**Product brief: wired numeric keypad**

**Who and why**
- Bookkeepers and office staff enter figures on notebook computers that have no number block. They need a flat USB keypad beside the notebook that also travels in its bag.

**What it does**
- 23 keys: ten figures, point, four operators, Num Lock, Backspace, Space, a double-length Enter, and four shortcuts (Home, Tab, Mail, Calculator) that can be told from the figures by touch.
- A light shows Num Lock.
- Works with the computer's standard keyboard driver.

**Targets**
- At most 105 x 165 x 22 mm without cable, and 170 g with it.
- Single keys 18 to 20 mm apart, centre to centre.
- Key travel 2 to 4 mm; peak force 0.4 to 0.8 N at the key's centre.
- Keys register when hit near a corner, and Enter anywhere along its length.
- 5 million strokes on any key.
- Single keys pull off by hand for cleaning, at 8 to 30 N.

**Use and abuse**
- Keystrokes of 10 N; a 50 N thumb on the top face beside the keys.
- A 40 N pull on the cable.
- Crumbs and a few drops must not stop it.
- It stays put on a smooth desk.

**Connection**
- USB Type-A plug, shell 12 x 4.5 mm and 12 mm long; cable at least 1.5 m.
- 4.4 to 5.5 V, 100 mA at most.

**Volume and supply**
- 200,000 a year.
- We assemble and test computer accessories, and buy from the usual moulders, metalworkers, die casters, rubber, electronics, printing, cable and hardware suppliers.

**Design reasoning**

**What the finger and the bag ask for**

Keys are hit off centre, so guidance matters as much as force. A hard stroke puts 10 N on one key, a thumb puts 50 N on the case, and a snagged cable pulls with 40 N. The height limit of 22 mm has to hold feet, floor, contacts, spring, guide and cap.

**Choices at the limits**

| Question | Taken | Alternative | Why it loses |
|---|---|---|---|
| Key field | Four columns, six rows; case 91 mm wide | Five columns | 91 + 19.5 = 110.5 mm, over 105 |
| Key guide | Plunger in a well | Scissor links | Two links a key add 46 small pieces; the plunger already fits the height |
| Contacts | Printed films and a 60 x 14.5 mm board | Board under all keys | 80 x 119.5 mm is eleven times the laminate |
| Backing for the films | 2.2 mm case floor | 1.5 mm floor with 0.5 mm steel plate | Plate adds 37 g, floor saves about 10 g: some 177 g, over 170 |
| Enter's return | One dome and a wire | Two domes | 2 x 0.56 = 1.12 N, over 0.8 |
| Case joint | Eight screws | Snaps | The tail's contacts rely on 0.3 mm of squeeze, and a snap's closing play eats into it |

**Stacking a key into 20 mm**

The floor's top is 3.0 mm above the desk. The films add 0.25 mm and the preloaded dome 4.2 mm, so the plunger ends at 7.45 mm. It is 11.35 mm long, and a 1.2 mm roof brings the key to 20 mm.

Single keys are 19.5 mm apart, and the shortcut row is 19.8 mm behind the next. Shortcuts are 12 mm long against 16 mm, which a finger can feel.

**Keeping an off-centre press from jamming**

The plunger is an H, 7.2 x 6.8 mm, with 0.10 to 0.12 mm of play a side in the well's narrow part, which is 16.05 - 9.1 = 6.95 mm long. Pressed 6 mm off centre both ways, it locks at a friction of 6.95 / (2 x 12) = 0.29. With grease at 0.15 it needs 0.56 / (1 - 0.15/0.29) = 1.16 N. So every well gets 3 mg of PFPE grease, which does not swell silicone.

Two hooks catch ledges in the well by 0.5 mm and form the upper stop. Barb and ledge slope at 30 degrees, so a firm pull releases the cap. The roof lands on the well after 2.5 mm.

**Dome, contact and overtravel**

Each dome has a 0.5 mm conical wall that buckles; I estimate 0.56 N. Its nub hangs 1.9 mm above the films and their pads are 0.1 mm apart. Less 0.2 mm of preload, contact comes at 1.8 mm. That leaves 0.7 mm before the stop, taken up by the crown's floor. I want this margin because a cocked cap lands early, by my estimate after about 2.3 mm.

**The long key**

Pressed 16 mm off centre, Enter's plunger alone would lock at 6.95 / 32 = 0.22, too close to the greased 0.15. A C-shaped 1 mm wire turns in clips under the cap, with its feet sliding under keepers in the pocket. When one end goes down, the wire draws the other with it. Landings catch the skirt if an end is leant on.

**Getting ten lines onto a small board**

The lower film carries six rows and the upper film four columns. A bar on the dome sheet, pushed down 0.4 mm, presses the columns onto the lower film through a notch in the spacer. One tail then brings ten contacts under the board. A silicone cord beneath the tail, squeezed from 1.5 to 1.2 mm, holds them against the pads. Two case screws and a rib clamp the board there.

**Floor, thumb and cable**

Taken alone as a plate on its walls, the floor sinks about 0.5 mm under 10 N at its centre (0.0159 x 10 x 88² / 2,330 N·mm). The desk is 0.8 mm below. A 1.5 mm floor would bend 3.2 times as easily and touch the desk. Collars under the wells pass key loads through the dome sheet to the floor.

A thumb behind the keys bears on a screw boss: 50 N / 9.5 mm² = 5 MPa at its seat. How far panel and floor bend at the worst spot beside the keys has still to be worked out. The cable's moulded collar bears on the tray's rear wall and on a tongue of the upper housing: 40 N / 20.6 mm² = 2 MPa. A fork behind it takes pushes.

**Materials and processes at 200,000 a year**

| Piece | Material | Process | What it asks of the shape |
|---|---|---|---|
| Square, short and Enter caps | ABS | Injection moulding with slides; four, four and two cavities | Hook recesses below the skirt, within a slide's reach |
| Upper housing | ABS | Straight-pull injection moulding | Ledges formed through the wells; windows under the wire's keepers |
| Lower housing | ABS | Straight-pull injection moulding | 1 degree of wall draft; cable slot open to the rim |
| Stabiliser wire | Stainless spring steel 301 | Wire forming, tumbling | One plane, one bend radius |
| Dome sheet | Silicone, 40 Shore A | Compression moulding | No undercuts |
| Three films | PET, 0.075 / 0.1 / 0.075 mm | Cutting; outer two screen-printed in silver | Flat shapes |
| Pressure cord | Silicone, 50 Shore A | Extrusion, cut to length | Constant section |
| Circuit board | FR4, 1 mm | Etching, machine placement | Parts on top, tail contacts underneath |

Square caps number 3.6 million a year. Four cavities at 12 s a shot take 3,000 press hours.

**Bought parts**

These are the 3 mm green LED and its 7 mm spacer, the 1.75 m cable with collar and plug, eight 2.2 x 8 mm thread-forming screws, and four rubber feet. The LED is rated at 20 mA of the 100 mA allowed; the controller's draw comes on top. The controller, its firmware and the LED's resistor aren't in the model yet and must be chosen before release.

**Building it from the tray up**

1. Solder the LED and cable to the board.
2. Lay cord, lower film, spacer, upper film and dome sheet in the tray.
3. Add the board, with the cable's collar in its slot.
4. Fit the upper housing and drive the screws from below.
5. Grease the wire, slide its feet under the keepers, grease the wells and snap in the caps.
6. Stick on the feet.

**Check against the brief**

| Target | Verdict |
|---|---|
| Size | Met: 91 x 150 x 20 mm; limit 105 x 165 x 22 mm |
| Mass | Met: 125 g + 25 g of cable = 150 g; limit 170 g |
| 23 keys; shortcuts told by touch | Met: 4 + 18 + 1 = 23; 12 against 16 mm long |
| Key spacing | Met: 19.5 mm, rear row 19.8 mm; range 18 to 20 mm |
| Travel | Met: 2.5 mm; range 2 to 4 mm |
| Peak force | To be tested; estimate 0.56 N |
| Corner and end presses | To be tested |
| 5 million strokes | To be tested; I estimate 40% strain in the dome's wall at the stop |
| Pull-off force | To be tested; estimate 10 to 20 N, depending on grease |
| 10 N stroke, 50 N thumb, 40 N cable pull | To be tested; pressures at boss and collar are low, bending under the thumb isn't worked out |
| Crumbs and drops | Open: seal the boss holes, then test |
| Staying put | To be tested on the rubber feet |
| Plug and cable | Met: Type-A shell 12 x 4.5 x 12 mm, as asked; 1.75 m, least 1.5 m |
| Supply, standard driver, Num Lock light | To be tested once the controller is chosen; estimate at most 30 mA |

**Trade-offs I accept, and points still open**

- The 0.7 mm of travel after contact feels longer than it need be, but protects corner presses.
- The sheet covers the key contacts and its air grooves open only at the rear. There are no drains, though, and liquid could pass the four bosses that come through the sheet. This stays open: the sheet needs raised lips round those holes.
- There is no static protection beyond what the controller will bring. Also open: the board needs a suppressor on the USB lines, unless a discharge test shows it can do without.
- Plunger walls are as thick as the cap's roof, 1.2 mm, and may leave faint sink marks; so may the bosses.
- Enter can twist about 1 degree before its skirt touches the pocket (0.3 mm at 17.75 mm).

design.py (build123d, millimetres) builds the pieces and their assembly, and ends with product, the parts list, where each made piece names the folder of its shop programs. Its other words: bodies: what moves as one, the first standing still; joins: how the copies of a body hold; joints: a tree, each at 0 in the pose drawn; stops: copies that meet at the end of a range; loops: pins that close a linkage; cables: drawn only; order: each copy with the way it comes from, and how far; show: about six seconds of the product at work; along: threaded on before the wire is fixed; bends: pressed aside as the other moves; carries: the load of its use; yearly: how many are made in a year; spec: the ratings, loads, sizes and flows of such a product.

FILE: design.py
"""Wired USB numeric keypad: 23 island keys on silicone domes over a three-film membrane, in a screwed two-piece case."""
from math import asin, atan2, cos, degrees, radians, sin, tan

from build123d import *


# Case
WIDTH, LENGTH, CORNER = 91, 150, 9.5
HEIGHT = 20  # over feet and keys
WALL, EDGE_R, SEAM = 1.5, 1, 0.25  # the tray's rim shows round the panel
RIB, ROOT_R, DRAFT, FINE_DRAFT = 1.2, 0.3, 1, 0.5
BASE_Z, RIM_Z, TOP_Z = 0.8, 16, 16.5  # tray's underside, its rim, the panel's face
FLOOR, BASE_R = 2.2, 3  # the flat floor backs the films
FLOOR_Z, PANEL_Z = BASE_Z + FLOOR, TOP_Z - WALL
BUTTRESS_W, BUTTRESS_L, BUTTRESS_PITCH = 1.4, 2.6, 36  # they carry the panel's lip
BUTTRESSES = [Rot(0, 0, angle) * Pos(x, reach / 2) for angle, reach in [(0, LENGTH), (90, WIDTH), (180, LENGTH), (270, WIDTH)]
              for x in (-BUTTRESS_PITCH / 2, BUTTRESS_PITCH / 2)]
WEDGE_H, WEDGE_ANGLE, WEDGE_PLAY = 2.5, 6, 0.05  # they centre the lip in the tray

# Key field
PITCH = 19.5
CAP, SHORT_CAP, ENTER_CAP = 16, 12, 35.5
COLUMNS = [(i - 1.5) * PITCH for i in range(4)]
ROWS = [42.3] + [22.5 - i * PITCH for i in range(5)]
LAYOUT = [["home", "tab", "mail", "calculator"],
          ["num lock", "divide", "times", "backspace"],
          ["seven", "eight", "nine", "minus"],
          ["four", "five", "six", "plus"],
          ["one", "two", "three"],
          ["zero", "space", "point"]]
SHORT_KEYS = {name: (x, ROWS[0]) for name, x in zip(LAYOUT[0], COLUMNS)}
SQUARE_KEYS = {name: (x, y) for row, y in zip(LAYOUT[1:], ROWS[1:]) for name, x in zip(row, COLUMNS)}
ENTER = (COLUMNS[3], ROWS[4] - PITCH / 2)
KEYS = {**SHORT_KEYS, **SQUARE_KEYS, "enter": ENTER}
KEY_SIZES = [(SHORT_CAP, list(SHORT_KEYS.values())), (CAP, list(SQUARE_KEYS.values())), (ENTER_CAP, [ENTER])]

# Membrane: the lower film carries the rows, the upper film the columns, and the spacer keeps their pads apart.
# The silver tracks are screen-printed and not drawn
FILM_W, FILM_FRONT, FILM_REAR, FILM_R = 80, -64.5, 55, 3
FILM_T, SPACER_T, SPACER_HOLE = 0.075, 0.1, 6
FILM_TOP = FLOOR_Z + 2 * FILM_T + SPACER_T
MATRIX = [*LAYOUT[:4], LAYOUT[4] + ["enter"], LAYOUT[5]]
TAIL_X, TAIL_Y, TAIL_W, TAIL_END = 3, 58, 22, 60.5  # the lower film's tail lies under the board
FINGER_W, FINGER_L, FINGER_PITCH = 1.2, 3.6, 2  # its contacts: four columns, then six rows
FINGERS_X = [TAIL_X + (i - 4.5) * FINGER_PITCH for i in range(10)]
# in a notch of the spacer, the upper film's columns are pressed onto their tracks on the lower film
LINK_X, LINK_Y, LINK_W, LINK_L = (FINGERS_X[0] + FINGERS_X[3]) / 2, 52.5, 8.4, 4
CORD_D, CORD_L, GROOVE_W, GROOVE_H = 1.5, 21, 2, 1.2  # silicone cord under the tail, squeezed by a fifth

# Dome sheet of 40 Shore A, heights from the upper film. A dome buckles at 0.56 N, and lifts its key with 0.3 N.
SHEET_T, DOME_D, DOME_H, DOME_WALL, PRELOAD = 0.8, 10.8, 4.4, 0.5, 0.2
CROWN_D, CROWN_Z, CROWN_BORE, CROWN_FLOOR = 5.2, 3, 3.6, 0.6
NUB_D, NUB_ROOT_D, NUB_GAP = 2, 2.4, 1.9  # the films meet by 1.8 of the stroke: the gap and the spacer, less the preload
VENT_W, VENT_H = 1.6, 0.3
BAR_W, BAR_H, BAR_SQUEEZE = 2.4, 2, 0.4  # over the spacer's notch

# Keycaps
CAP_R, CAP_EDGE_R, CAP_GAP = 1, 0.5, 0.3
STROKE = 2.5
CAP_WALL, SKIRT_Z, ROOF_Z = 1.1, 15.8, 18.8
PLUNGER_X, PLUNGER_Y, PLUNGER_WALL, PLUNGER_Z = 7.2, 6.8, 1.2, FILM_TOP + DOME_H - PRELOAD  # H-section
HOOK_W, HOOK_IN, HOOK_OUT, HOOK_RAMP = 2.4, 1.7, 2.9, 1.1  # width, faces of the leg, lead-in; it catches by 0.5
CATCH_SLOPE = tan(radians(30))  # of barb and ledge: a pull of 10 to 20 N takes a cap off for cleaning

# Pockets, wells and collars of the upper housing
CUP_Z, POCKET_Z, WELL_Z = 6.9, 8.1, ROOF_Z - STROKE  # underside, pocket's floor, top of the well
CUP_WALL, WELL_WALL, MOUTH, PLAY = 0.95, 1.1, 0.25, 0.1
LEDGE_Z, LEDGE_H, LEDGE_W, LEDGE_LEAD = 9.1, 1, 3.6, 0.4
COLLAR_D, COLLAR_WALL = 15.2, 1.2
LANDING_W, LANDING_Y, LANDING_Z = 3, 16.9, SKIRT_Z - STROKE - 0.2  # under the ends of the long key

# Controller board
BOARD_LEFT, BOARD_RIGHT, BOARD_FRONT, BOARD_REAR = -24, 36, 55.5, 70
BOARD_Z, BOARD_T, BOARD_R = FLOOR_Z + FILM_T, 1, 2
BOARD_TOP = BOARD_Z + BOARD_T
LED_AT, LED_D = (-16.5, 60), 3
LED_PITCH, LED_HOLE, LED_FUNNEL = 2.54, 0.9, 0.8  # leads of a T-1 lamp; lead-in under the panel
LED_SPACER_D, LED_SPACER_L = 4, 7
LED_LEADS = [(LED_AT[0] + s * LED_PITCH / 2, LED_AT[1]) for s in (-1, 1)]
SOLDER_D, SOLDER_H, LEAD_END = 2.6, 1.2, 0.6  # room in the floor under a joint; a clipped lead

# Stabiliser of the long key, from that key's centre
WIRE_D, WIRE_BEND, WIRE_SPAN, WIRE_ARM, WIRE_FOOT = 1, 1.5, 30, 8.5, 5.5
WIRE_X, WIRE_Z, WIRE_SEAT = -5.6, 12.6, WIRE_D / 2 + PLAY
CLAW_Y, CLAW_W, CLAW_T, CLAW_BARB, CLAW_Z = 7.5, 2, 1.1, 0.75, 10.9
SADDLE_Y, SADDLE_LEAD = 12.5, 0.6
REST_Y, REST_FROM, REST_TO, REST_Z = 10.2, -8.7, -2.4, 12
KEEPER_Y, KEEPER_W, KEEPER_FROM, KEEPER_TO = 12, 2.4, 1.1, 4
WIRE_TILT, WIRE_TILT_DOWN = (degrees(asin((WIRE_Z - down - POCKET_Z - WIRE_SEAT) / WIRE_ARM)) for down in (0, STROKE))

# Screws, pins and feet
SCREW_D, SCREW_L, HEAD_D, HEAD_H, SEAT_Z = 2.2, 8, 4.2, 0.8, 1.8
BOSS_D, BOSS_HOLE, PILOT_D, CLEAR_D, SEAT_D = 4.6, 5.6, 1.8, 2.7, 4.8
BOARD_SCREWS = [(TAIL_X + x, TAIL_Y) for x in (-14, 14)]  # they clamp the board on the tail
FIELD_SCREWS = [(x, y - PITCH / 2) for y in (ROWS[1], ROWS[3]) for x in (-PITCH, PITCH)]
FRONT_SCREWS = [(x, -68) for x in (-PITCH, PITCH)]
SCREWS = BOARD_SCREWS + FIELD_SCREWS + FRONT_SCREWS
PIN_D, PIN_H, PIN_TIP_D, PIN_LEAD, PIN_HOLE = 3, 2, 1.5, 1.4, 3.2
FILM_PINS = [(-PITCH, (ROWS[0] + ROWS[1]) / 2), (PITCH, (ROWS[0] + ROWS[1]) / 2), (0, ENTER[1])]
BOARD_PINS = [(x, 66) for x in (-PITCH, PITCH)]
FOOT_D, FOOT_H, RECESS_D = 8, 1.5, 8.4
FEET = [(x, y) for x in (-35.5, 35.5) for y in (-66, 66)]

# Cable
CABLE_X, CABLE_D = 26.5, 3.2
CABLE_Z, SLOT_W = 8.8, 7
ANCHOR, ANCHOR_T, NECK_D = 6, 3, 4.4  # the collar that is moulded on the cable
ANCHOR_Y = 73.3  # its shoulder, at the inside of the rear wall
FORK_W, FORK_L, FORK_T, FORK_PLAY, FORK_LEAD = 9, 3.8, 1.2, 0.2, 0.5
LIP_Z = CABLE_Z + ANCHOR / 2  # the panel's lip comes down onto the collar
CORE_X, CORE_Y, CORE_PITCH, CORE_HOLE = 28, 58.5, 3.6, 0.6
CORES = [(CORE_X - (i - 1.5) * CORE_PITCH, CORE_Y) for i in range(4)]
SHELL_W, SHELL_H, SHELL_L, SHELL_T, SHELL_DEEP = 12, 4.5, 12, 0.3, 9  # USB Type-A
CONTACTS_X, WINDOW, WINDOW_X, WINDOW_Z = (-3.5, -1, 1, 3.5), 2.3, 2.8, 5.8
GRIP_W, GRIP_H, GRIP_L, SLEEVE_L = 16, 8, 19, 9
PLUG_AT = (-20, 122, GRIP_H / 2)  # the 1.75 m cable is drawn short

UP, DOWN = (Align.CENTER, Align.CENTER, Align.MIN), (Align.CENTER, Align.CENTER, Align.MAX)


def level(z):
    return Plane.XY.offset(z)


def case_outline(inset):
    return RectangleRounded(WIDTH - 2 * inset, LENGTH - 2 * inset, CORNER - inset)


def cap_outline(length, grow=0):
    return RectangleRounded(CAP + 2 * grow, length + 2 * grow, max(CAP_R + grow, CAP_EDGE_R))


def edges_at(builder, z):
    return builder.edges().filter_by(Plane.XY).filter_by_position(Axis.Z, z - 0.01, z + 0.01)


def hook_recess(reach):
    """The room for the ledge in a hook's leg, out to reach; its sloping floor is the back of the barb."""
    face, back, top = HOOK_OUT + PLAY, PLUNGER_X / 2, LEDGE_Z + LEDGE_H + STROKE + 2 * ROOT_R
    low = LEDGE_Z - (back - face) * CATCH_SLOPE
    with BuildPart() as recess:
        with BuildSketch(Plane.XZ) as side:
            Polygon((HOOK_OUT, LEDGE_Z + PLAY * CATCH_SLOPE), (back, low), (reach, low), (reach, top), (HOOK_OUT, top), align=None)
            fillet(side.vertices().group_by(Axis.Y)[-1].sort_by(Axis.X)[0], ROOT_R)
        extrude(amount=HOOK_W / 2, both=True)
    return recess.part


def keycap(length):
    """A flat cap with an H-section plunger and two hooks, at its height in the case."""
    with BuildPart() as cap:
        with BuildSketch(level(SKIRT_Z)):
            cap_outline(length)
        extrude(amount=HEIGHT - SKIRT_Z, taper=DRAFT)
        fillet(cap.edges().group_by(Axis.Z)[-1], CAP_EDGE_R)
        with BuildSketch(level(SKIRT_Z)):
            cap_outline(length, -CAP_WALL)
        extrude(amount=ROOF_Z - SKIRT_Z, taper=DRAFT, mode=Mode.SUBTRACT)
        # the H slides in the well and, with the legs of the hooks, stands on the dome's crown
        with BuildSketch(level(ROOF_Z)):
            Rectangle(PLUNGER_WALL, PLUNGER_Y)
            with GridLocations(0, PLUNGER_Y - PLUNGER_WALL, 1, 2):
                Rectangle(PLUNGER_X, PLUNGER_WALL)
            with GridLocations(PLUNGER_X / 2 + HOOK_IN, 0, 2, 1):
                Rectangle(PLUNGER_X / 2 - HOOK_IN, HOOK_W)
        extrude(amount=PLUNGER_Z - ROOF_Z, taper=FINE_DRAFT)
        fillet(edges_at(cap, ROOF_Z), ROOT_R)
        # a recess for the ledge leaves the barb, with its lead-in below
        with PolarLocations(0, 2):
            add(hook_recess(PLUNGER_X), mode=Mode.SUBTRACT)
        with BuildSketch(Plane.XZ):
            Polygon((HOOK_OUT, PLUNGER_Z), (PLUNGER_X / 2, PLUNGER_Z), (PLUNGER_X / 2, PLUNGER_Z + HOOK_RAMP), align=None)
            mirror(about=Plane.YZ)
        extrude(amount=HOOK_W / 2, both=True, mode=Mode.SUBTRACT)
    return cap.part


def make_square_keycap():
    return keycap(CAP)


def make_short_keycap():
    return keycap(SHORT_CAP)


def make_enter_keycap():
    outer, inner, under, over = WIRE_X - WIRE_SEAT, WIRE_X + WIRE_SEAT, WIRE_Z - WIRE_SEAT, WIRE_Z + WIRE_SEAT
    with BuildPart() as cap:
        add(keycap(ENTER_CAP))
        # two saddles bear on the wire from above and outside, two claws snap under it from inside
        with BuildSketch(level(ROOF_Z)):
            with Locations((inner, -SADDLE_Y), (inner, SADDLE_Y)):
                Rectangle(inner + (CAP - CAP_WALL) / 2, RIB, align=(Align.MAX, Align.CENTER))
            with Locations((inner - CLAW_BARB, -CLAW_Y), (inner - CLAW_BARB, CLAW_Y)):
                Rectangle(CLAW_BARB + CLAW_T, CLAW_W, align=(Align.MIN, Align.CENTER))
        extrude(amount=CLAW_Z - ROOF_Z, taper=FINE_DRAFT)
        with BuildSketch(Plane.XZ.offset(SADDLE_Y), Plane.XZ.offset(-SADDLE_Y)):
            Polygon((outer - SADDLE_LEAD, CLAW_Z), (inner, CLAW_Z), (inner, over), (outer, over), (outer, CLAW_Z + SADDLE_LEAD), align=None)
        extrude(amount=RIB / 2, both=True, mode=Mode.SUBTRACT)
        with BuildSketch(Plane.XZ.offset(CLAW_Y), Plane.XZ.offset(-CLAW_Y)):
            Polygon((outer, CLAW_Z), (inner, CLAW_Z), (inner - CLAW_BARB, under - 0.15), (inner - CLAW_BARB, under),
                    (inner, under), (inner, SKIRT_Z), (outer, SKIRT_Z), align=None)
        extrude(amount=CLAW_W / 2, both=True, mode=Mode.SUBTRACT)
    return cap.part


def make_stabiliser_wire():
    end, toe = WIRE_SPAN / 2, WIRE_SPAN / 2 - WIRE_FOOT
    with BuildPart() as wire:
        with BuildLine() as path:
            FilletPolyline((WIRE_ARM, -toe), (WIRE_ARM, -end), (0, -end), (0, end), (WIRE_ARM, end), (WIRE_ARM, toe), radius=WIRE_BEND)
        with BuildSketch(Plane((WIRE_ARM, -toe, 0), z_dir=(0, -1, 0))):
            Circle(WIRE_D / 2)
        sweep(path=path.line)
    return wire.part


def key_cup(length):
    """A key's pocket, the well that stands in it, and the collar below that rests round the dome's foot."""
    collar_z = FILM_TOP + SHEET_T
    with BuildPart() as cup:
        with BuildSketch(level(PANEL_Z)):
            cap_outline(max(length, COLLAR_D - 2 * CUP_WALL), CAP_GAP + CUP_WALL)
        extrude(amount=CUP_Z - PANEL_Z, taper=DRAFT)
        add(key_pocket(length), mode=Mode.SUBTRACT)
        with BuildSketch(level(POCKET_Z)):
            RectangleRounded(PLUNGER_X + 2 * (PLAY + WELL_WALL), PLUNGER_Y + 2 * (PLAY + WELL_WALL), WELL_WALL)
        extrude(amount=WELL_Z - POCKET_Z, taper=FINE_DRAFT)
        fillet(edges_at(cup, POCKET_Z), ROOT_R)
        with BuildSketch(Plane.XZ):
            with Locations(((COLLAR_D - COLLAR_WALL) / 2, CUP_Z)):
                Trapezoid(COLLAR_WALL, CUP_Z - collar_z, 90 - DRAFT, rotation=180, align=(Align.CENTER, Align.MIN))
        revolve(axis=Axis.Z)
        add(well_bore(), mode=Mode.SUBTRACT)
        chamfer(cup.faces().sort_by(Axis.Z)[-1].inner_wires()[0].edges(), MOUTH)  # clears the plunger's root
    return cup.part


def key_pocket(length):
    with BuildPart() as pocket:
        with BuildSketch(level(TOP_Z)):
            cap_outline(length, CAP_GAP)
        extrude(amount=POCKET_Z - TOP_Z, taper=DRAFT)
    return pocket.part


def well_bore():
    """The room for the plunger, less the two ledges that the hooks catch."""
    face, back, top = HOOK_OUT + PLAY, PLUNGER_X / 2 + PLAY, LEDGE_Z + LEDGE_H
    with BuildPart() as bore:
        for mouth in (WELL_Z, CUP_Z):
            with BuildSketch(level(mouth)):
                Rectangle(PLUNGER_X + 2 * PLAY, PLUNGER_Y + 2 * PLAY)
            extrude(amount=LEDGE_Z - mouth, taper=FINE_DRAFT)
        with BuildSketch(Plane.XZ):
            Polygon((face, LEDGE_Z), (back, LEDGE_Z - (back - face) * CATCH_SLOPE), (back, top), (face + LEDGE_LEAD, top),
                    (face, top - LEDGE_LEAD), align=None)
            mirror(about=Plane.YZ)
        extrude(amount=LEDGE_W / 2, both=True, mode=Mode.SUBTRACT)
    return bore.part


def tray_shell():
    with BuildPart() as shell:
        with BuildSketch(level(RIM_Z)):
            case_outline(0)
        extrude(amount=BASE_Z - RIM_Z, taper=DRAFT)
        fillet(shell.edges().group_by(Axis.Z)[0], BASE_R)
        fillet(shell.edges().group_by(Axis.Z)[-1], EDGE_R)
        with BuildPart(mode=Mode.SUBTRACT) as room:
            with BuildSketch(level(RIM_Z)):
                case_outline(WALL)
            extrude(amount=FLOOR_Z - RIM_Z, taper=DRAFT)
            fillet(room.edges().group_by(Axis.Z)[0], BASE_R - WALL)
    return shell.part


def cable_slot(width):
    """The piece of the rear wall above the cable."""
    with BuildPart() as slot:
        with BuildSketch(Plane.XZ.offset(-LENGTH / 2)):
            with Locations((CABLE_X, RIM_Z)):
                Trapezoid(width, RIM_Z - CABLE_Z, 90 - DRAFT, rotation=180, align=(Align.CENTER, Align.MIN))
        extrude(amount=2 * WALL)
    return slot.part


def make_upper_housing():
    with BuildPart() as upper:
        # panel and lip
        with BuildSketch(level(TOP_Z)):
            case_outline(WALL + SEAM)
        extrude(amount=LIP_Z - TOP_Z, taper=DRAFT)
        fillet(upper.edges().group_by(Axis.Z)[-1], EDGE_R)
        with BuildSketch(level(LIP_Z)):
            case_outline(2 * WALL + SEAM)
        extrude(amount=PANEL_Z - LIP_Z, taper=DRAFT, mode=Mode.SUBTRACT)
        fillet(edges_at(upper, PANEL_Z), ROOT_R)
        # a tongue closes the tray's cable slot, and a fork with two cheeks backs the cable's collar
        with BuildPart():
            add(tray_shell())
            with Locations((CABLE_X, LENGTH / 2 - WALL, LIP_Z)):
                Box(SLOT_W, WALL, TOP_Z - EDGE_R - LIP_Z, align=UP)
            add(cable_slot(SLOT_W - 2 * SEAM), mode=Mode.INTERSECT)
        with Locations((CABLE_X, LENGTH / 2 - WALL, CABLE_Z)):
            Cylinder(NECK_D / 2, 2 * WALL, rotation=(90, 0, 0), mode=Mode.SUBTRACT)
        fork_y, fork_z = ANCHOR_Y - ANCHOR_T - FORK_PLAY - FORK_T / 2, CABLE_Z - CABLE_D / 2
        with BuildSketch(level(PANEL_Z)):
            with Locations((CABLE_X, fork_y - FORK_T / 2)):
                Rectangle(FORK_W, FORK_L, align=(Align.CENTER, Align.MIN))
            with Locations((CABLE_X, fork_y + FORK_T / 2)):
                Rectangle(FORK_W - 2 * FORK_T, FORK_L, align=(Align.CENTER, Align.MIN), mode=Mode.SUBTRACT)
        extrude(amount=fork_z - PANEL_Z, taper=FINE_DRAFT)
        chamfer(edges_at(upper, fork_z).filter_by(Axis.X).sort_by(Axis.Y)[1], FORK_LEAD)
        with BuildSketch(Plane.XZ.offset(-fork_y)):
            with Locations((CABLE_X, fork_z)):
                SlotCenterToCenter(CABLE_D, CABLE_D + FORK_PLAY, rotation=90)
        extrude(amount=FORK_T, both=True, mode=Mode.SUBTRACT)
        # a cup for each key
        for length, places in KEY_SIZES:
            with Locations(places):
                add(key_pocket(length), mode=Mode.SUBTRACT)
                add(key_cup(length))
        # keepers for the wire's feet, each over a window
        with Locations(*[(ENTER[0] + KEEPER_FROM, ENTER[1] + y, CUP_Z) for y in (-KEEPER_Y, KEEPER_Y)]):
            reach, high = KEEPER_TO - KEEPER_FROM, POCKET_Z + 2 * WIRE_SEAT - CUP_Z
            Box(reach + RIB, KEEPER_W, high + RIB, align=(Align.MIN, Align.CENTER, Align.MIN))
            Box(reach, KEEPER_W, high, align=(Align.MIN, Align.CENTER, Align.MIN), mode=Mode.SUBTRACT)
        # V-notched rests centre the wire and hold it up while its cap is pressed onto it
        with BuildPart():
            with BuildSketch(level(POCKET_Z)):
                with Locations([(ENTER[0] + REST_FROM, ENTER[1] + y) for y in (-REST_Y, REST_Y)]):
                    Rectangle(REST_TO - REST_FROM, RIB, align=(Align.MIN, Align.CENTER))
            extrude(amount=REST_Z - POCKET_Z, taper=FINE_DRAFT)
            with Locations(Location((ENTER[0] + WIRE_X, ENTER[1], WIRE_Z - STROKE - WIRE_D / 2 / sin(radians(45))), (0, -45, 0))):
                Box(CAP, ENTER_CAP, CAP, align=(Align.MIN, Align.CENTER, Align.MIN), mode=Mode.SUBTRACT)
        # landings catch the long key's skirt when one end is leant on
        landing_l = ENTER_CAP / 2 + CAP_GAP + CUP_WALL / 2 - LANDING_Y
        with BuildSketch(level(POCKET_Z)):
            with Locations(ENTER), GridLocations(0, 2 * LANDING_Y + landing_l, 1, 2):
                Rectangle(LANDING_W, landing_l)
        extrude(amount=LANDING_Z - POCKET_Z, taper=FINE_DRAFT)
        # one rib backs the board over the film's tail, another squeezes the dome sheet's bar
        for at, length, end in [((TAIL_X, TAIL_Y), BOARD_SCREWS[1][0] - BOARD_SCREWS[0][0], BOARD_TOP),
                                ((LINK_X, LINK_Y), LINK_W + RIB, FILM_TOP + BAR_H - BAR_SQUEEZE)]:
            with BuildSketch(level(PANEL_Z)):
                with Locations(at):
                    Rectangle(length, RIB)
            extrude(amount=end - PANEL_Z, taper=FINE_DRAFT)
        # screw bosses stand on the board and on the tray's floor
        for places, end in [(BOARD_SCREWS, BOARD_TOP), (FIELD_SCREWS + FRONT_SCREWS, FLOOR_Z)]:
            with BuildSketch(level(PANEL_Z)):
                with Locations(places):
                    Circle(BOSS_D / 2)
            extrude(amount=end - PANEL_Z, taper=FINE_DRAFT)
            with BuildSketch(level(end)):
                with Locations(places):
                    Circle(PILOT_D / 2)
            extrude(amount=PANEL_Z - end, taper=FINE_DRAFT, mode=Mode.SUBTRACT)
        # a funnel leads the lamp into its hole
        with Locations((*LED_AT, PANEL_Z)):
            Cylinder(LED_D / 2 + PLAY, WALL, align=UP, mode=Mode.SUBTRACT)
            Cone(LED_D / 2 + PLAY + LED_FUNNEL, LED_D / 2 + PLAY, LED_FUNNEL, align=UP, mode=Mode.SUBTRACT)
    return upper.part

def make_lower_housing():
    with BuildPart() as lower:
        add(tray_shell())
        add(cable_slot(SLOT_W), mode=Mode.SUBTRACT)
        with Locations((CABLE_X, LENGTH / 2 - WALL, CABLE_Z)):
            Cylinder(NECK_D / 2, 2 * WALL, rotation=(90, 0, 0), mode=Mode.SUBTRACT)
        # buttresses carry the panel's lip, and a wedge on each centres it
        with BuildSketch(level(FLOOR_Z)):
            with Locations(BUTTRESSES), Locations((0, -EDGE_R)):
                Rectangle(BUTTRESS_W, BUTTRESS_L, align=(Align.CENTER, Align.MAX))
        extrude(amount=LIP_Z - FLOOR_Z, taper=FINE_DRAFT)
        lip = WALL + SEAM + (TOP_Z - LIP_Z) * tan(radians(DRAFT))
        with BuildSketch(level(LIP_Z)):
            with Locations(BUTTRESSES), Locations((0, WEDGE_PLAY - lip)):
                Rectangle(RIB, RIB, align=(Align.CENTER, Align.MIN))
        extrude(amount=WEDGE_H, taper=WEDGE_ANGLE)
        # a cradle under the cable's collar
        with Locations((CABLE_X, ANCHOR_Y - ANCHOR_T + RIB, FLOOR_Z)):
            Box(ANCHOR, RIB, CABLE_Z - ANCHOR / 2 - FLOOR_Z, align=UP)
        # pins locate films, dome sheet and board
        with Locations([(x, y, FLOOR_Z + PIN_H) for x, y in FILM_PINS + BOARD_PINS]):
            Cylinder(PIN_D / 2, PIN_H, align=DOWN)
            Cone(PIN_D / 2, PIN_TIP_D / 2, PIN_LEAD, align=UP)
        # under the board: two seats level with the tail, the cord's groove, and room for the solder joints
        with Locations([(x, y, FLOOR_Z) for x, y in BOARD_SCREWS]):
            Cylinder(BOSS_D / 2, BOARD_Z - FLOOR_Z, align=UP)
        with Locations((TAIL_X, TAIL_Y, FLOOR_Z)):
            Box(CORD_L + 2 * PLAY, GROOVE_W, GROOVE_H, align=DOWN, mode=Mode.SUBTRACT)
        with BuildSketch(level(FLOOR_Z)):
            for at, span in [(LED_AT, LED_PITCH), ((CORE_X, CORE_Y), 3 * CORE_PITCH)]:
                with Locations(at):
                    SlotCenterToCenter(span, SOLDER_D)
        extrude(amount=-SOLDER_H, mode=Mode.SUBTRACT)
        # sunk screw seats, and recesses for the feet
        with Locations([(x, y, BASE_Z) for x, y in SCREWS]):
            Cylinder(SEAT_D / 2, SEAT_Z - BASE_Z, align=UP, mode=Mode.SUBTRACT)
            Cylinder(CLEAR_D / 2, BOARD_Z - BASE_Z, align=UP, mode=Mode.SUBTRACT)
        with Locations([(x, y, BASE_Z) for x, y in FEET]):
            Cylinder(RECESS_D / 2, FOOT_H - BASE_Z, align=UP, mode=Mode.SUBTRACT)
    return lower.part


def layer_outline(pin_hole):
    """The outline of the films and the dome sheet, with holes for the pins and bosses."""
    with BuildSketch() as outline:
        with Locations((0, (FILM_FRONT + FILM_REAR) / 2)):
            RectangleRounded(FILM_W, FILM_REAR - FILM_FRONT, FILM_R)
        for places, d in [(FILM_PINS, pin_hole), (FIELD_SCREWS, BOSS_HOLE)]:
            with Locations(places):
                Circle(d / 2, mode=Mode.SUBTRACT)
    return outline.sketch


def make_lower_film():
    with BuildPart() as film:
        with BuildSketch():
            add(layer_outline(PIN_HOLE))
            with Locations((TAIL_X, FILM_REAR)):
                Rectangle(TAIL_W, TAIL_END - FILM_REAR, align=(Align.CENTER, Align.MIN))
        extrude(amount=FILM_T)
    return film.part


def make_spacer_film():
    with BuildPart() as film:
        with BuildSketch():
            add(layer_outline(PIN_HOLE))
            with Locations(*KEYS.values()):
                Circle(SPACER_HOLE / 2, mode=Mode.SUBTRACT)
            with Locations((LINK_X, FILM_REAR)):
                Rectangle(LINK_W, FILM_REAR - LINK_Y + LINK_L / 2, align=(Align.CENTER, Align.MAX), mode=Mode.SUBTRACT)
        extrude(amount=SPACER_T)
    return film.part


def make_upper_film():
    with BuildPart() as film:
        with BuildSketch():
            add(layer_outline(PIN_HOLE))
        extrude(amount=FILM_T)
    return film.part


def make_pressure_cord():
    with BuildPart() as cord:
        Cylinder(CORD_D / 2, CORD_L, rotation=(0, 90, 0))
    return cord.part


def dome():
    """A conical wall that buckles, and a hollow crown whose floor carries the nub and gives the overtravel."""
    foot, crown, floor = DOME_D / 2, CROWN_D / 2, CROWN_Z + CROWN_FLOOR
    slope = atan2(CROWN_Z - SHEET_T, foot - crown)
    toe, shoulder = foot + DOME_WALL / sin(slope), CROWN_Z + DOME_WALL / cos(slope)
    with BuildPart() as one:
        with BuildSketch(Plane.XZ):
            Polygon((foot, SHEET_T), (toe, SHEET_T), (crown, shoulder), (crown, DOME_H), (CROWN_BORE / 2, DOME_H), (CROWN_BORE / 2, floor),
                    (0, floor), (0, NUB_GAP), (NUB_D / 2, NUB_GAP), (NUB_ROOT_D / 2, CROWN_Z), (crown, CROWN_Z), align=None)
        revolve(axis=Axis.Z)
    return one.part


def make_dome_sheet():
    with BuildPart() as sheet:
        with BuildSketch():
            add(layer_outline(PIN_D))
            with Locations(*KEYS.values()):
                Circle(DOME_D / 2, mode=Mode.SUBTRACT)
        extrude(amount=SHEET_T)
        with Locations(*KEYS.values()):
            add(dome())
        with Locations((LINK_X, LINK_Y)):
            Box(LINK_W, BAR_W, BAR_H, align=UP)
        # grooves let the air out of the domes; they open only at the rear, away from spills
        with Locations([(x, ROWS[-1]) for x in COLUMNS]):
            Box(VENT_W, LENGTH, VENT_H, align=(Align.CENTER, Align.MIN, Align.MIN), mode=Mode.SUBTRACT)
    return sheet.part


def make_circuit_board():
    with BuildPart() as board:
        with BuildSketch():
            with Locations((BOARD_LEFT, BOARD_FRONT)):
                RectangleRounded(BOARD_RIGHT - BOARD_LEFT, BOARD_REAR - BOARD_FRONT, BOARD_R, align=Align.MIN)
            for places, d in [(BOARD_SCREWS, CLEAR_D), (BOARD_PINS, PIN_HOLE), (LED_LEADS, LED_HOLE), (CORES, CORE_HOLE)]:
                with Locations(places):
                    Circle(d / 2, mode=Mode.SUBTRACT)
        extrude(amount=BOARD_T)
    return board.part


def make_led():
    """T-1 lamp; its origin is under the flange."""
    lens, flange = 4.2, 1
    with BuildPart() as led:
        Cylinder(LED_D / 2, lens + flange, align=UP)
        fillet(led.edges().group_by(Axis.Z)[-1], LED_D / 2 - 0.1)
        Cylinder(LED_D / 2 + 0.4, flange, align=UP)
        with GridLocations(LED_PITCH, 0, 2, 1):
            Box(0.5, 0.5, LED_SPACER_L + BOARD_T + LEAD_END, align=DOWN)
    return led.part


def make_led_spacer():
    with BuildPart() as spacer:
        Cylinder(LED_SPACER_D / 2, LED_SPACER_L, align=UP)
        with GridLocations(LED_PITCH, 0, 2, 1):
            Cylinder(0.4, LED_SPACER_L, align=UP, mode=Mode.SUBTRACT)
    return spacer.part


def make_cable_collar():
    """Moulded on the cable; its origin is at the shoulder, and the neck points to +y."""
    with BuildPart() as collar:
        with BuildSketch(Plane.XZ):
            RectangleRounded(ANCHOR, ANCHOR, 0.5)
        extrude(amount=ANCHOR_T)
        with BuildSketch(Plane.XZ):
            Circle(NECK_D / 2)
        extrude(amount=-WALL)
        Cylinder(CABLE_D / 2, 2 * ANCHOR_T, rotation=(90, 0, 0), mode=Mode.SUBTRACT)
    return collar.part


def make_plug_grip():
    with BuildPart() as grip:
        Box(GRIP_W, GRIP_H, GRIP_L, align=DOWN)
        fillet(grip.edges().filter_by(Axis.Z), 2.4)
        fillet(grip.edges().group_by(Axis.Z)[0], 1)
        with Locations((0, 0, -GRIP_L)):
            Cone(CABLE_D / 2 + 0.4, CABLE_D / 2 + 1.2, SLEEVE_L, align=DOWN)
    return grip.part


def make_plug_shell():
    with BuildPart() as shell:
        with BuildSketch():
            RectangleRounded(SHELL_W, SHELL_H, 0.5)
            Rectangle(SHELL_W - 2 * SHELL_T, SHELL_H - 2 * SHELL_T, mode=Mode.SUBTRACT)
        extrude(amount=SHELL_L)
        with Locations((-WINDOW_X, 0, WINDOW_Z), (WINDOW_X, 0, WINDOW_Z)):  # for the socket's latches
            Box(WINDOW, SHELL_H, WINDOW, mode=Mode.SUBTRACT)
    return shell.part


def make_plug_insert():
    with BuildPart() as insert:
        Box(SHELL_W - 2 * SHELL_T, SHELL_H - 2 * SHELL_T, SHELL_L - SHELL_T, align=UP)
        with Locations((0, 0, SHELL_L - SHELL_DEEP)):  # room for the socket's tongue
            Box(SHELL_W, SHELL_H, SHELL_L, align=(Align.CENTER, Align.MIN, Align.MIN), mode=Mode.SUBTRACT)
    return insert.part


def make_plug_contacts():
    with BuildPart() as contacts:
        with Locations(*[(x, 0, SHELL_L - SHELL_DEEP) for x in CONTACTS_X]):
            Box(1, 0.1, SHELL_DEEP - 1, align=(Align.CENTER, Align.MIN, Align.MIN))
    return contacts.part


def make_screw():
    with BuildPart() as screw:
        Cylinder(HEAD_D / 2, HEAD_H, align=UP)
        fillet(screw.edges().group_by(Axis.Z)[-1], 0.3)
        Cylinder(SCREW_D / 2, SCREW_L - 1.8, align=DOWN)
        with Locations((0, 0, -SCREW_L)):
            Cone(0.2, SCREW_D / 2, 1.8, align=UP)
        with Locations((0, 0, HEAD_H)):  # cross recess
            Box(1.6, 0.4, 1, align=DOWN, mode=Mode.SUBTRACT)
            Box(0.4, 1.6, 1, align=DOWN, mode=Mode.SUBTRACT)
    return screw.part


def make_foot():
    with BuildPart() as foot:
        Cone(FOOT_D / 2 - 0.65, FOOT_D / 2, FOOT_H, align=DOWN)
    return foot.part


if __name__ == "__main__":
    short_cap, square_cap, screw, foot = make_short_keycap(), make_square_keycap(), make_screw(), make_foot()
    plug = Location(Plane(PLUG_AT, x_dir=(0, -1, 0), z_dir=(-1, 0, 0)))
    assembly = Compound(children=[
        Location() * make_upper_housing(),  # Upper housing-1
        Location() * make_lower_housing(),  # Lower housing-1
        *[Location(at) * short_cap for at in SHORT_KEYS.values()],  # Short keycap
        *[Location(at) * square_cap for at in SQUARE_KEYS.values()],  # Square keycap
        Location(ENTER) * make_enter_keycap(),  # Enter keycap-1
        Location((ENTER[0] + WIRE_X, ENTER[1], WIRE_Z), (0, WIRE_TILT, 0)) * make_stabiliser_wire(),  # Stabiliser wire-1
        Location((0, 0, FILM_TOP)) * make_dome_sheet(),  # Dome sheet-1
        Location((0, 0, FILM_TOP - FILM_T)) * make_upper_film(),  # Upper film-1
        Location((0, 0, FLOOR_Z + FILM_T)) * make_spacer_film(),  # Spacer film-1
        Location((0, 0, FLOOR_Z)) * make_lower_film(),  # Lower film-1
        Location((TAIL_X, TAIL_Y, FLOOR_Z - CORD_D / 2)) * make_pressure_cord(),  # Pressure cord-1
        Location((0, 0, BOARD_Z)) * make_circuit_board(),  # Circuit board-1
        Location((*LED_AT, BOARD_TOP)) * make_led_spacer(),  # LED spacer-1
        Location((*LED_AT, BOARD_TOP + LED_SPACER_L)) * make_led(),  # LED-1
        Location((CABLE_X, ANCHOR_Y, CABLE_Z)) * make_cable_collar(),  # Cable collar-1
        plug * make_plug_grip(),  # Plug grip-1
        plug * make_plug_shell(),  # Plug shell-1
        plug * make_plug_insert(),  # Plug insert-1
        plug * make_plug_contacts(),  # Plug contacts-1
        *[Location((*at, SEAT_Z), (180, 0, 0)) * screw for at in SCREWS],  # Screw
        *[Location((*at, FOOT_H)) * foot for at in FEET],  # Foot
    ])


def copies(piece, count):
    return [f"{piece}-{i + 1}" for i in range(count)]


UPPER, LOWER, DOMES, BOARD, WIRE = "Upper housing-1", "Lower housing-1", "Dome sheet-1", "Circuit board-1", "Stabiliser wire-1"
CAPS = dict(zip(KEYS, copies("Short keycap", len(SHORT_KEYS)) + copies("Square keycap", len(SQUARE_KEYS)) + ["Enter keycap-1"]))
CASE_BLACK, KEY_BLACK = "#0e0f15 plastic", "#131422 plastic"
PLUG = "USB plug, USB-A, moulded on a 3.2 mm four-core cable 1.75 m long, 5 V 0.5 A"
GREASE = "PFPE grease thickened with PTFE, free of silicone and mineral oil"  # it swells no dome and cracks no ABS

product = {
    "name": "Wired numeric keypad, 23 keys",
    "yearly": 200000,
    "pieces": {
        "Upper housing": {"folder": "upper_housing", "material": "ABS", "finish": CASE_BLACK},
        "Lower housing": {"folder": "lower_housing", "material": "ABS", "finish": CASE_BLACK},
        "Short keycap": {"folder": "short_keycap", "material": "ABS", "finish": KEY_BLACK},
        "Square keycap": {"folder": "square_keycap", "material": "ABS", "finish": KEY_BLACK},
        "Enter keycap": {"folder": "enter_keycap", "material": "ABS", "finish": KEY_BLACK},
        "Stabiliser wire": {"folder": "stabiliser_wire", "material": "stainless spring steel 301", "finish": "stainless steel"},
        "Dome sheet": {"folder": "dome_sheet", "material": "silicone", "finish": "#d8d8d2 rubber"},
        "Upper film": {"folder": "upper_film", "material": "PET", "finish": "clear"},
        "Spacer film": {"folder": "spacer_film", "material": "PET", "finish": "clear"},
        "Lower film": {"folder": "lower_film", "material": "PET", "finish": "clear"},
        "Pressure cord": {"folder": "pressure_cord", "material": "silicone", "finish": "#d8d8d2 rubber"},
        "Circuit board": {"folder": "circuit_board", "material": "FR4", "finish": "green plastic"},
        "LED spacer": {"bought": f"two-hole spacer {LED_SPACER_D} x {LED_SPACER_L} for a T-1 lamp", "material": "PA6", "finish": "black plastic", "grams": 0.09},
        "LED": {"bought": "LED 3 mm green, 2.1 V 20 mA, long leads", "material": "epoxy", "finish": "#20f010 plastic", "grams": 0.15},
        # collar, cable and plug come as one lead, listed under two names
        "Cable collar": {"bought": "strain relief collar, moulded on the 3.2 mm USB cable", "material": "PVC", "finish": "black plastic", "grams": 0.15},
        "Plug grip": {"bought": PLUG, "material": "PVC", "finish": "black plastic", "grams": 4},
        "Plug shell": {"bought": PLUG, "material": "stainless steel 304", "finish": "nickel", "grams": 0.9},
        "Plug insert": {"bought": PLUG, "material": "PBT", "finish": "white plastic", "grams": 0.45},
        "Plug contacts": {"bought": PLUG, "material": "brass, gold flash", "finish": "gold", "grams": 0.03},
        "Screw": {"bought": f"thread-forming screw for plastics {SCREW_D} x {SCREW_L}, wafer head, cross recess", "material": "steel", "finish": "zinc steel",
                  "grams": 0.27, "threads": [{"male": True, "d": SCREW_D, "pitch": -1, "from": [0, 0, 0], "to": [0, 0, -SCREW_L]}]},
        "Foot": {"bought": f"FOOT {FOOT_D}x{FOOT_H}"},
    },
    "bodies": {"case": [UPPER, LOWER], **{key: [cap] for key, cap in CAPS.items()}, "stabiliser": [WIRE]},
    "joins": [["LED-1", BOARD, "solder"],
              *[[cap, UPPER, "snap"] for cap in CAPS.values()],
              [CAPS["enter"], WIRE, "snap"],
              *[[foot, LOWER, "glue"] for foot in copies("Foot", len(FEET))]],
    "joints": [*[{"name": key, "type": "slide", "on": "case", "moves": key, "at": [*at, WELL_Z], "axis": [0, 0, -1], "range": [0, STROKE]}
                 for key, at in KEYS.items()],
               {"name": "stabiliser", "type": "hinge", "on": "enter", "moves": "stabiliser", "at": [ENTER[0] + WIRE_X, ENTER[1], WIRE_Z], "axis": [0, -1, 0],
                "range": [0, WIRE_TILT - WIRE_TILT_DOWN]}],
    "stops": [{"joint": key, "at": end, "between": [cap, UPPER]} for key, cap in CAPS.items() for end in (0, STROKE)],
    "loops": [{"between": ["case", "stabiliser"], "type": "slot", "axis": [0, 1, 0], "along": [1, 0, 0],
               "at": [ENTER[0] + WIRE_X + WIRE_ARM * cos(radians(WIRE_TILT)), ENTER[1] + KEEPER_Y, POCKET_Z + WIRE_SEAT]}],
    "bends": [[DOMES, cap] for cap in CAPS.values()],  # each dome is its key's return spring
    "cables": [{"d": CABLE_D, "finish": "black rubber", "through": [
                   ["case", [CABLE_X, ANCHOR_Y - ANCHOR_T - 2, CABLE_Z], [0, 1, 0]],
                   ["case", [CABLE_X, LENGTH / 2 + 2, CABLE_Z], [0, 1, 0]],
                   ["case", [23, 86.5, 7], [-0.6, 0.8, -0.2]],
                   ["case", [22, 112, 3], [0.2, 1, 0]],
                   ["case", [PLUG_AT[0] + GRIP_L + SLEEVE_L, *PLUG_AT[1:]], [-1, 0, 0]]]},
               *[{"d": 0.9, "finish": f"{colour} plastic", "through": [
                   ["case", [CABLE_X + (x - CORE_X) / 6, ANCHOR_Y - ANCHOR_T - 2, CABLE_Z], [0, -1, 0]],
                   ["case", [x, y, BOARD_TOP], [0, 0, -1]]]} for (x, y), colour in zip(CORES, ["red", "white", "green", "black"])]],
    "order": [{"put": [LOWER]},
              *[{"put": [layer], "from": [0, 0, 1], "travel": 20} for layer in ("Pressure cord-1", "Lower film-1", "Spacer film-1", "Upper film-1", DOMES)],
              {"group": "board", "steps": [{"put": [BOARD]}, *[{"put": [part], "from": [0, 0, 1], "travel": 12} for part in ("LED spacer-1", "LED-1")]]},
              {"put": ["@board"], "from": [0, 0, 1], "travel": 20},
              # the lead is soldered to the board beforehand, and its collar and plug come with it
              {"put": ["Cable collar-1"], "from": [0, 0, 1], "travel": 15},
              {"put": ["Plug grip-1", "Plug shell-1", "Plug insert-1", "Plug contacts-1"], "from": [0, 0, 1], "travel": 20},
              {"put": [UPPER], "from": [0, 0, 1], "travel": 25},
              {"put": copies("Screw", len(SCREWS)), "from": [0, 0, -1], "travel": 15},
              {"put": [WIRE], "path": [[-2, 0, 0], [0, 0, 15]], "grease": f"{GREASE}: 2 mg on its back and on each foot"},
              {"put": list(CAPS.values()), "from": [0, 0, 1], "travel": 15, "grease": f"{GREASE}: 3 mg on the walls of each well"},
              {"put": copies("Foot", len(FEET)), "from": [0, 0, -1], "travel": 5}],
    "show": [{"move": {"num lock": STROKE}, "seconds": 0.4}, {"light": True, "seconds": 0.4}, {"move": {"num lock": 0}, "seconds": 0.4},
             *[{"move": {key: to}, "seconds": 0.4} for key in ("seven", "five", "plus", "three", "tab", "enter") for to in (STROKE, 0)]],
    "carries": [{"on": [UPPER], "newtons": 30}],  # a resting hand
    "spec": {"size": [WIDTH, None, HEIGHT], "volts": 5, "watts": 0.5,
             "grams": 125,  # without the cable's 25 g
             "loads": [*[{"joint": key, "newtons": 10} for key in ("five", "enter")],  # a hard keystroke
                       {"on": UPPER, "newtons": 50, "way": [0, 0, -1], "at": [-10, 62, TOP_Z]},  # a thumb on the rear strip
                       {"on": "Cable collar-1", "newtons": 40, "way": [0, 1, 0]}]},  # a pull on the cable
}
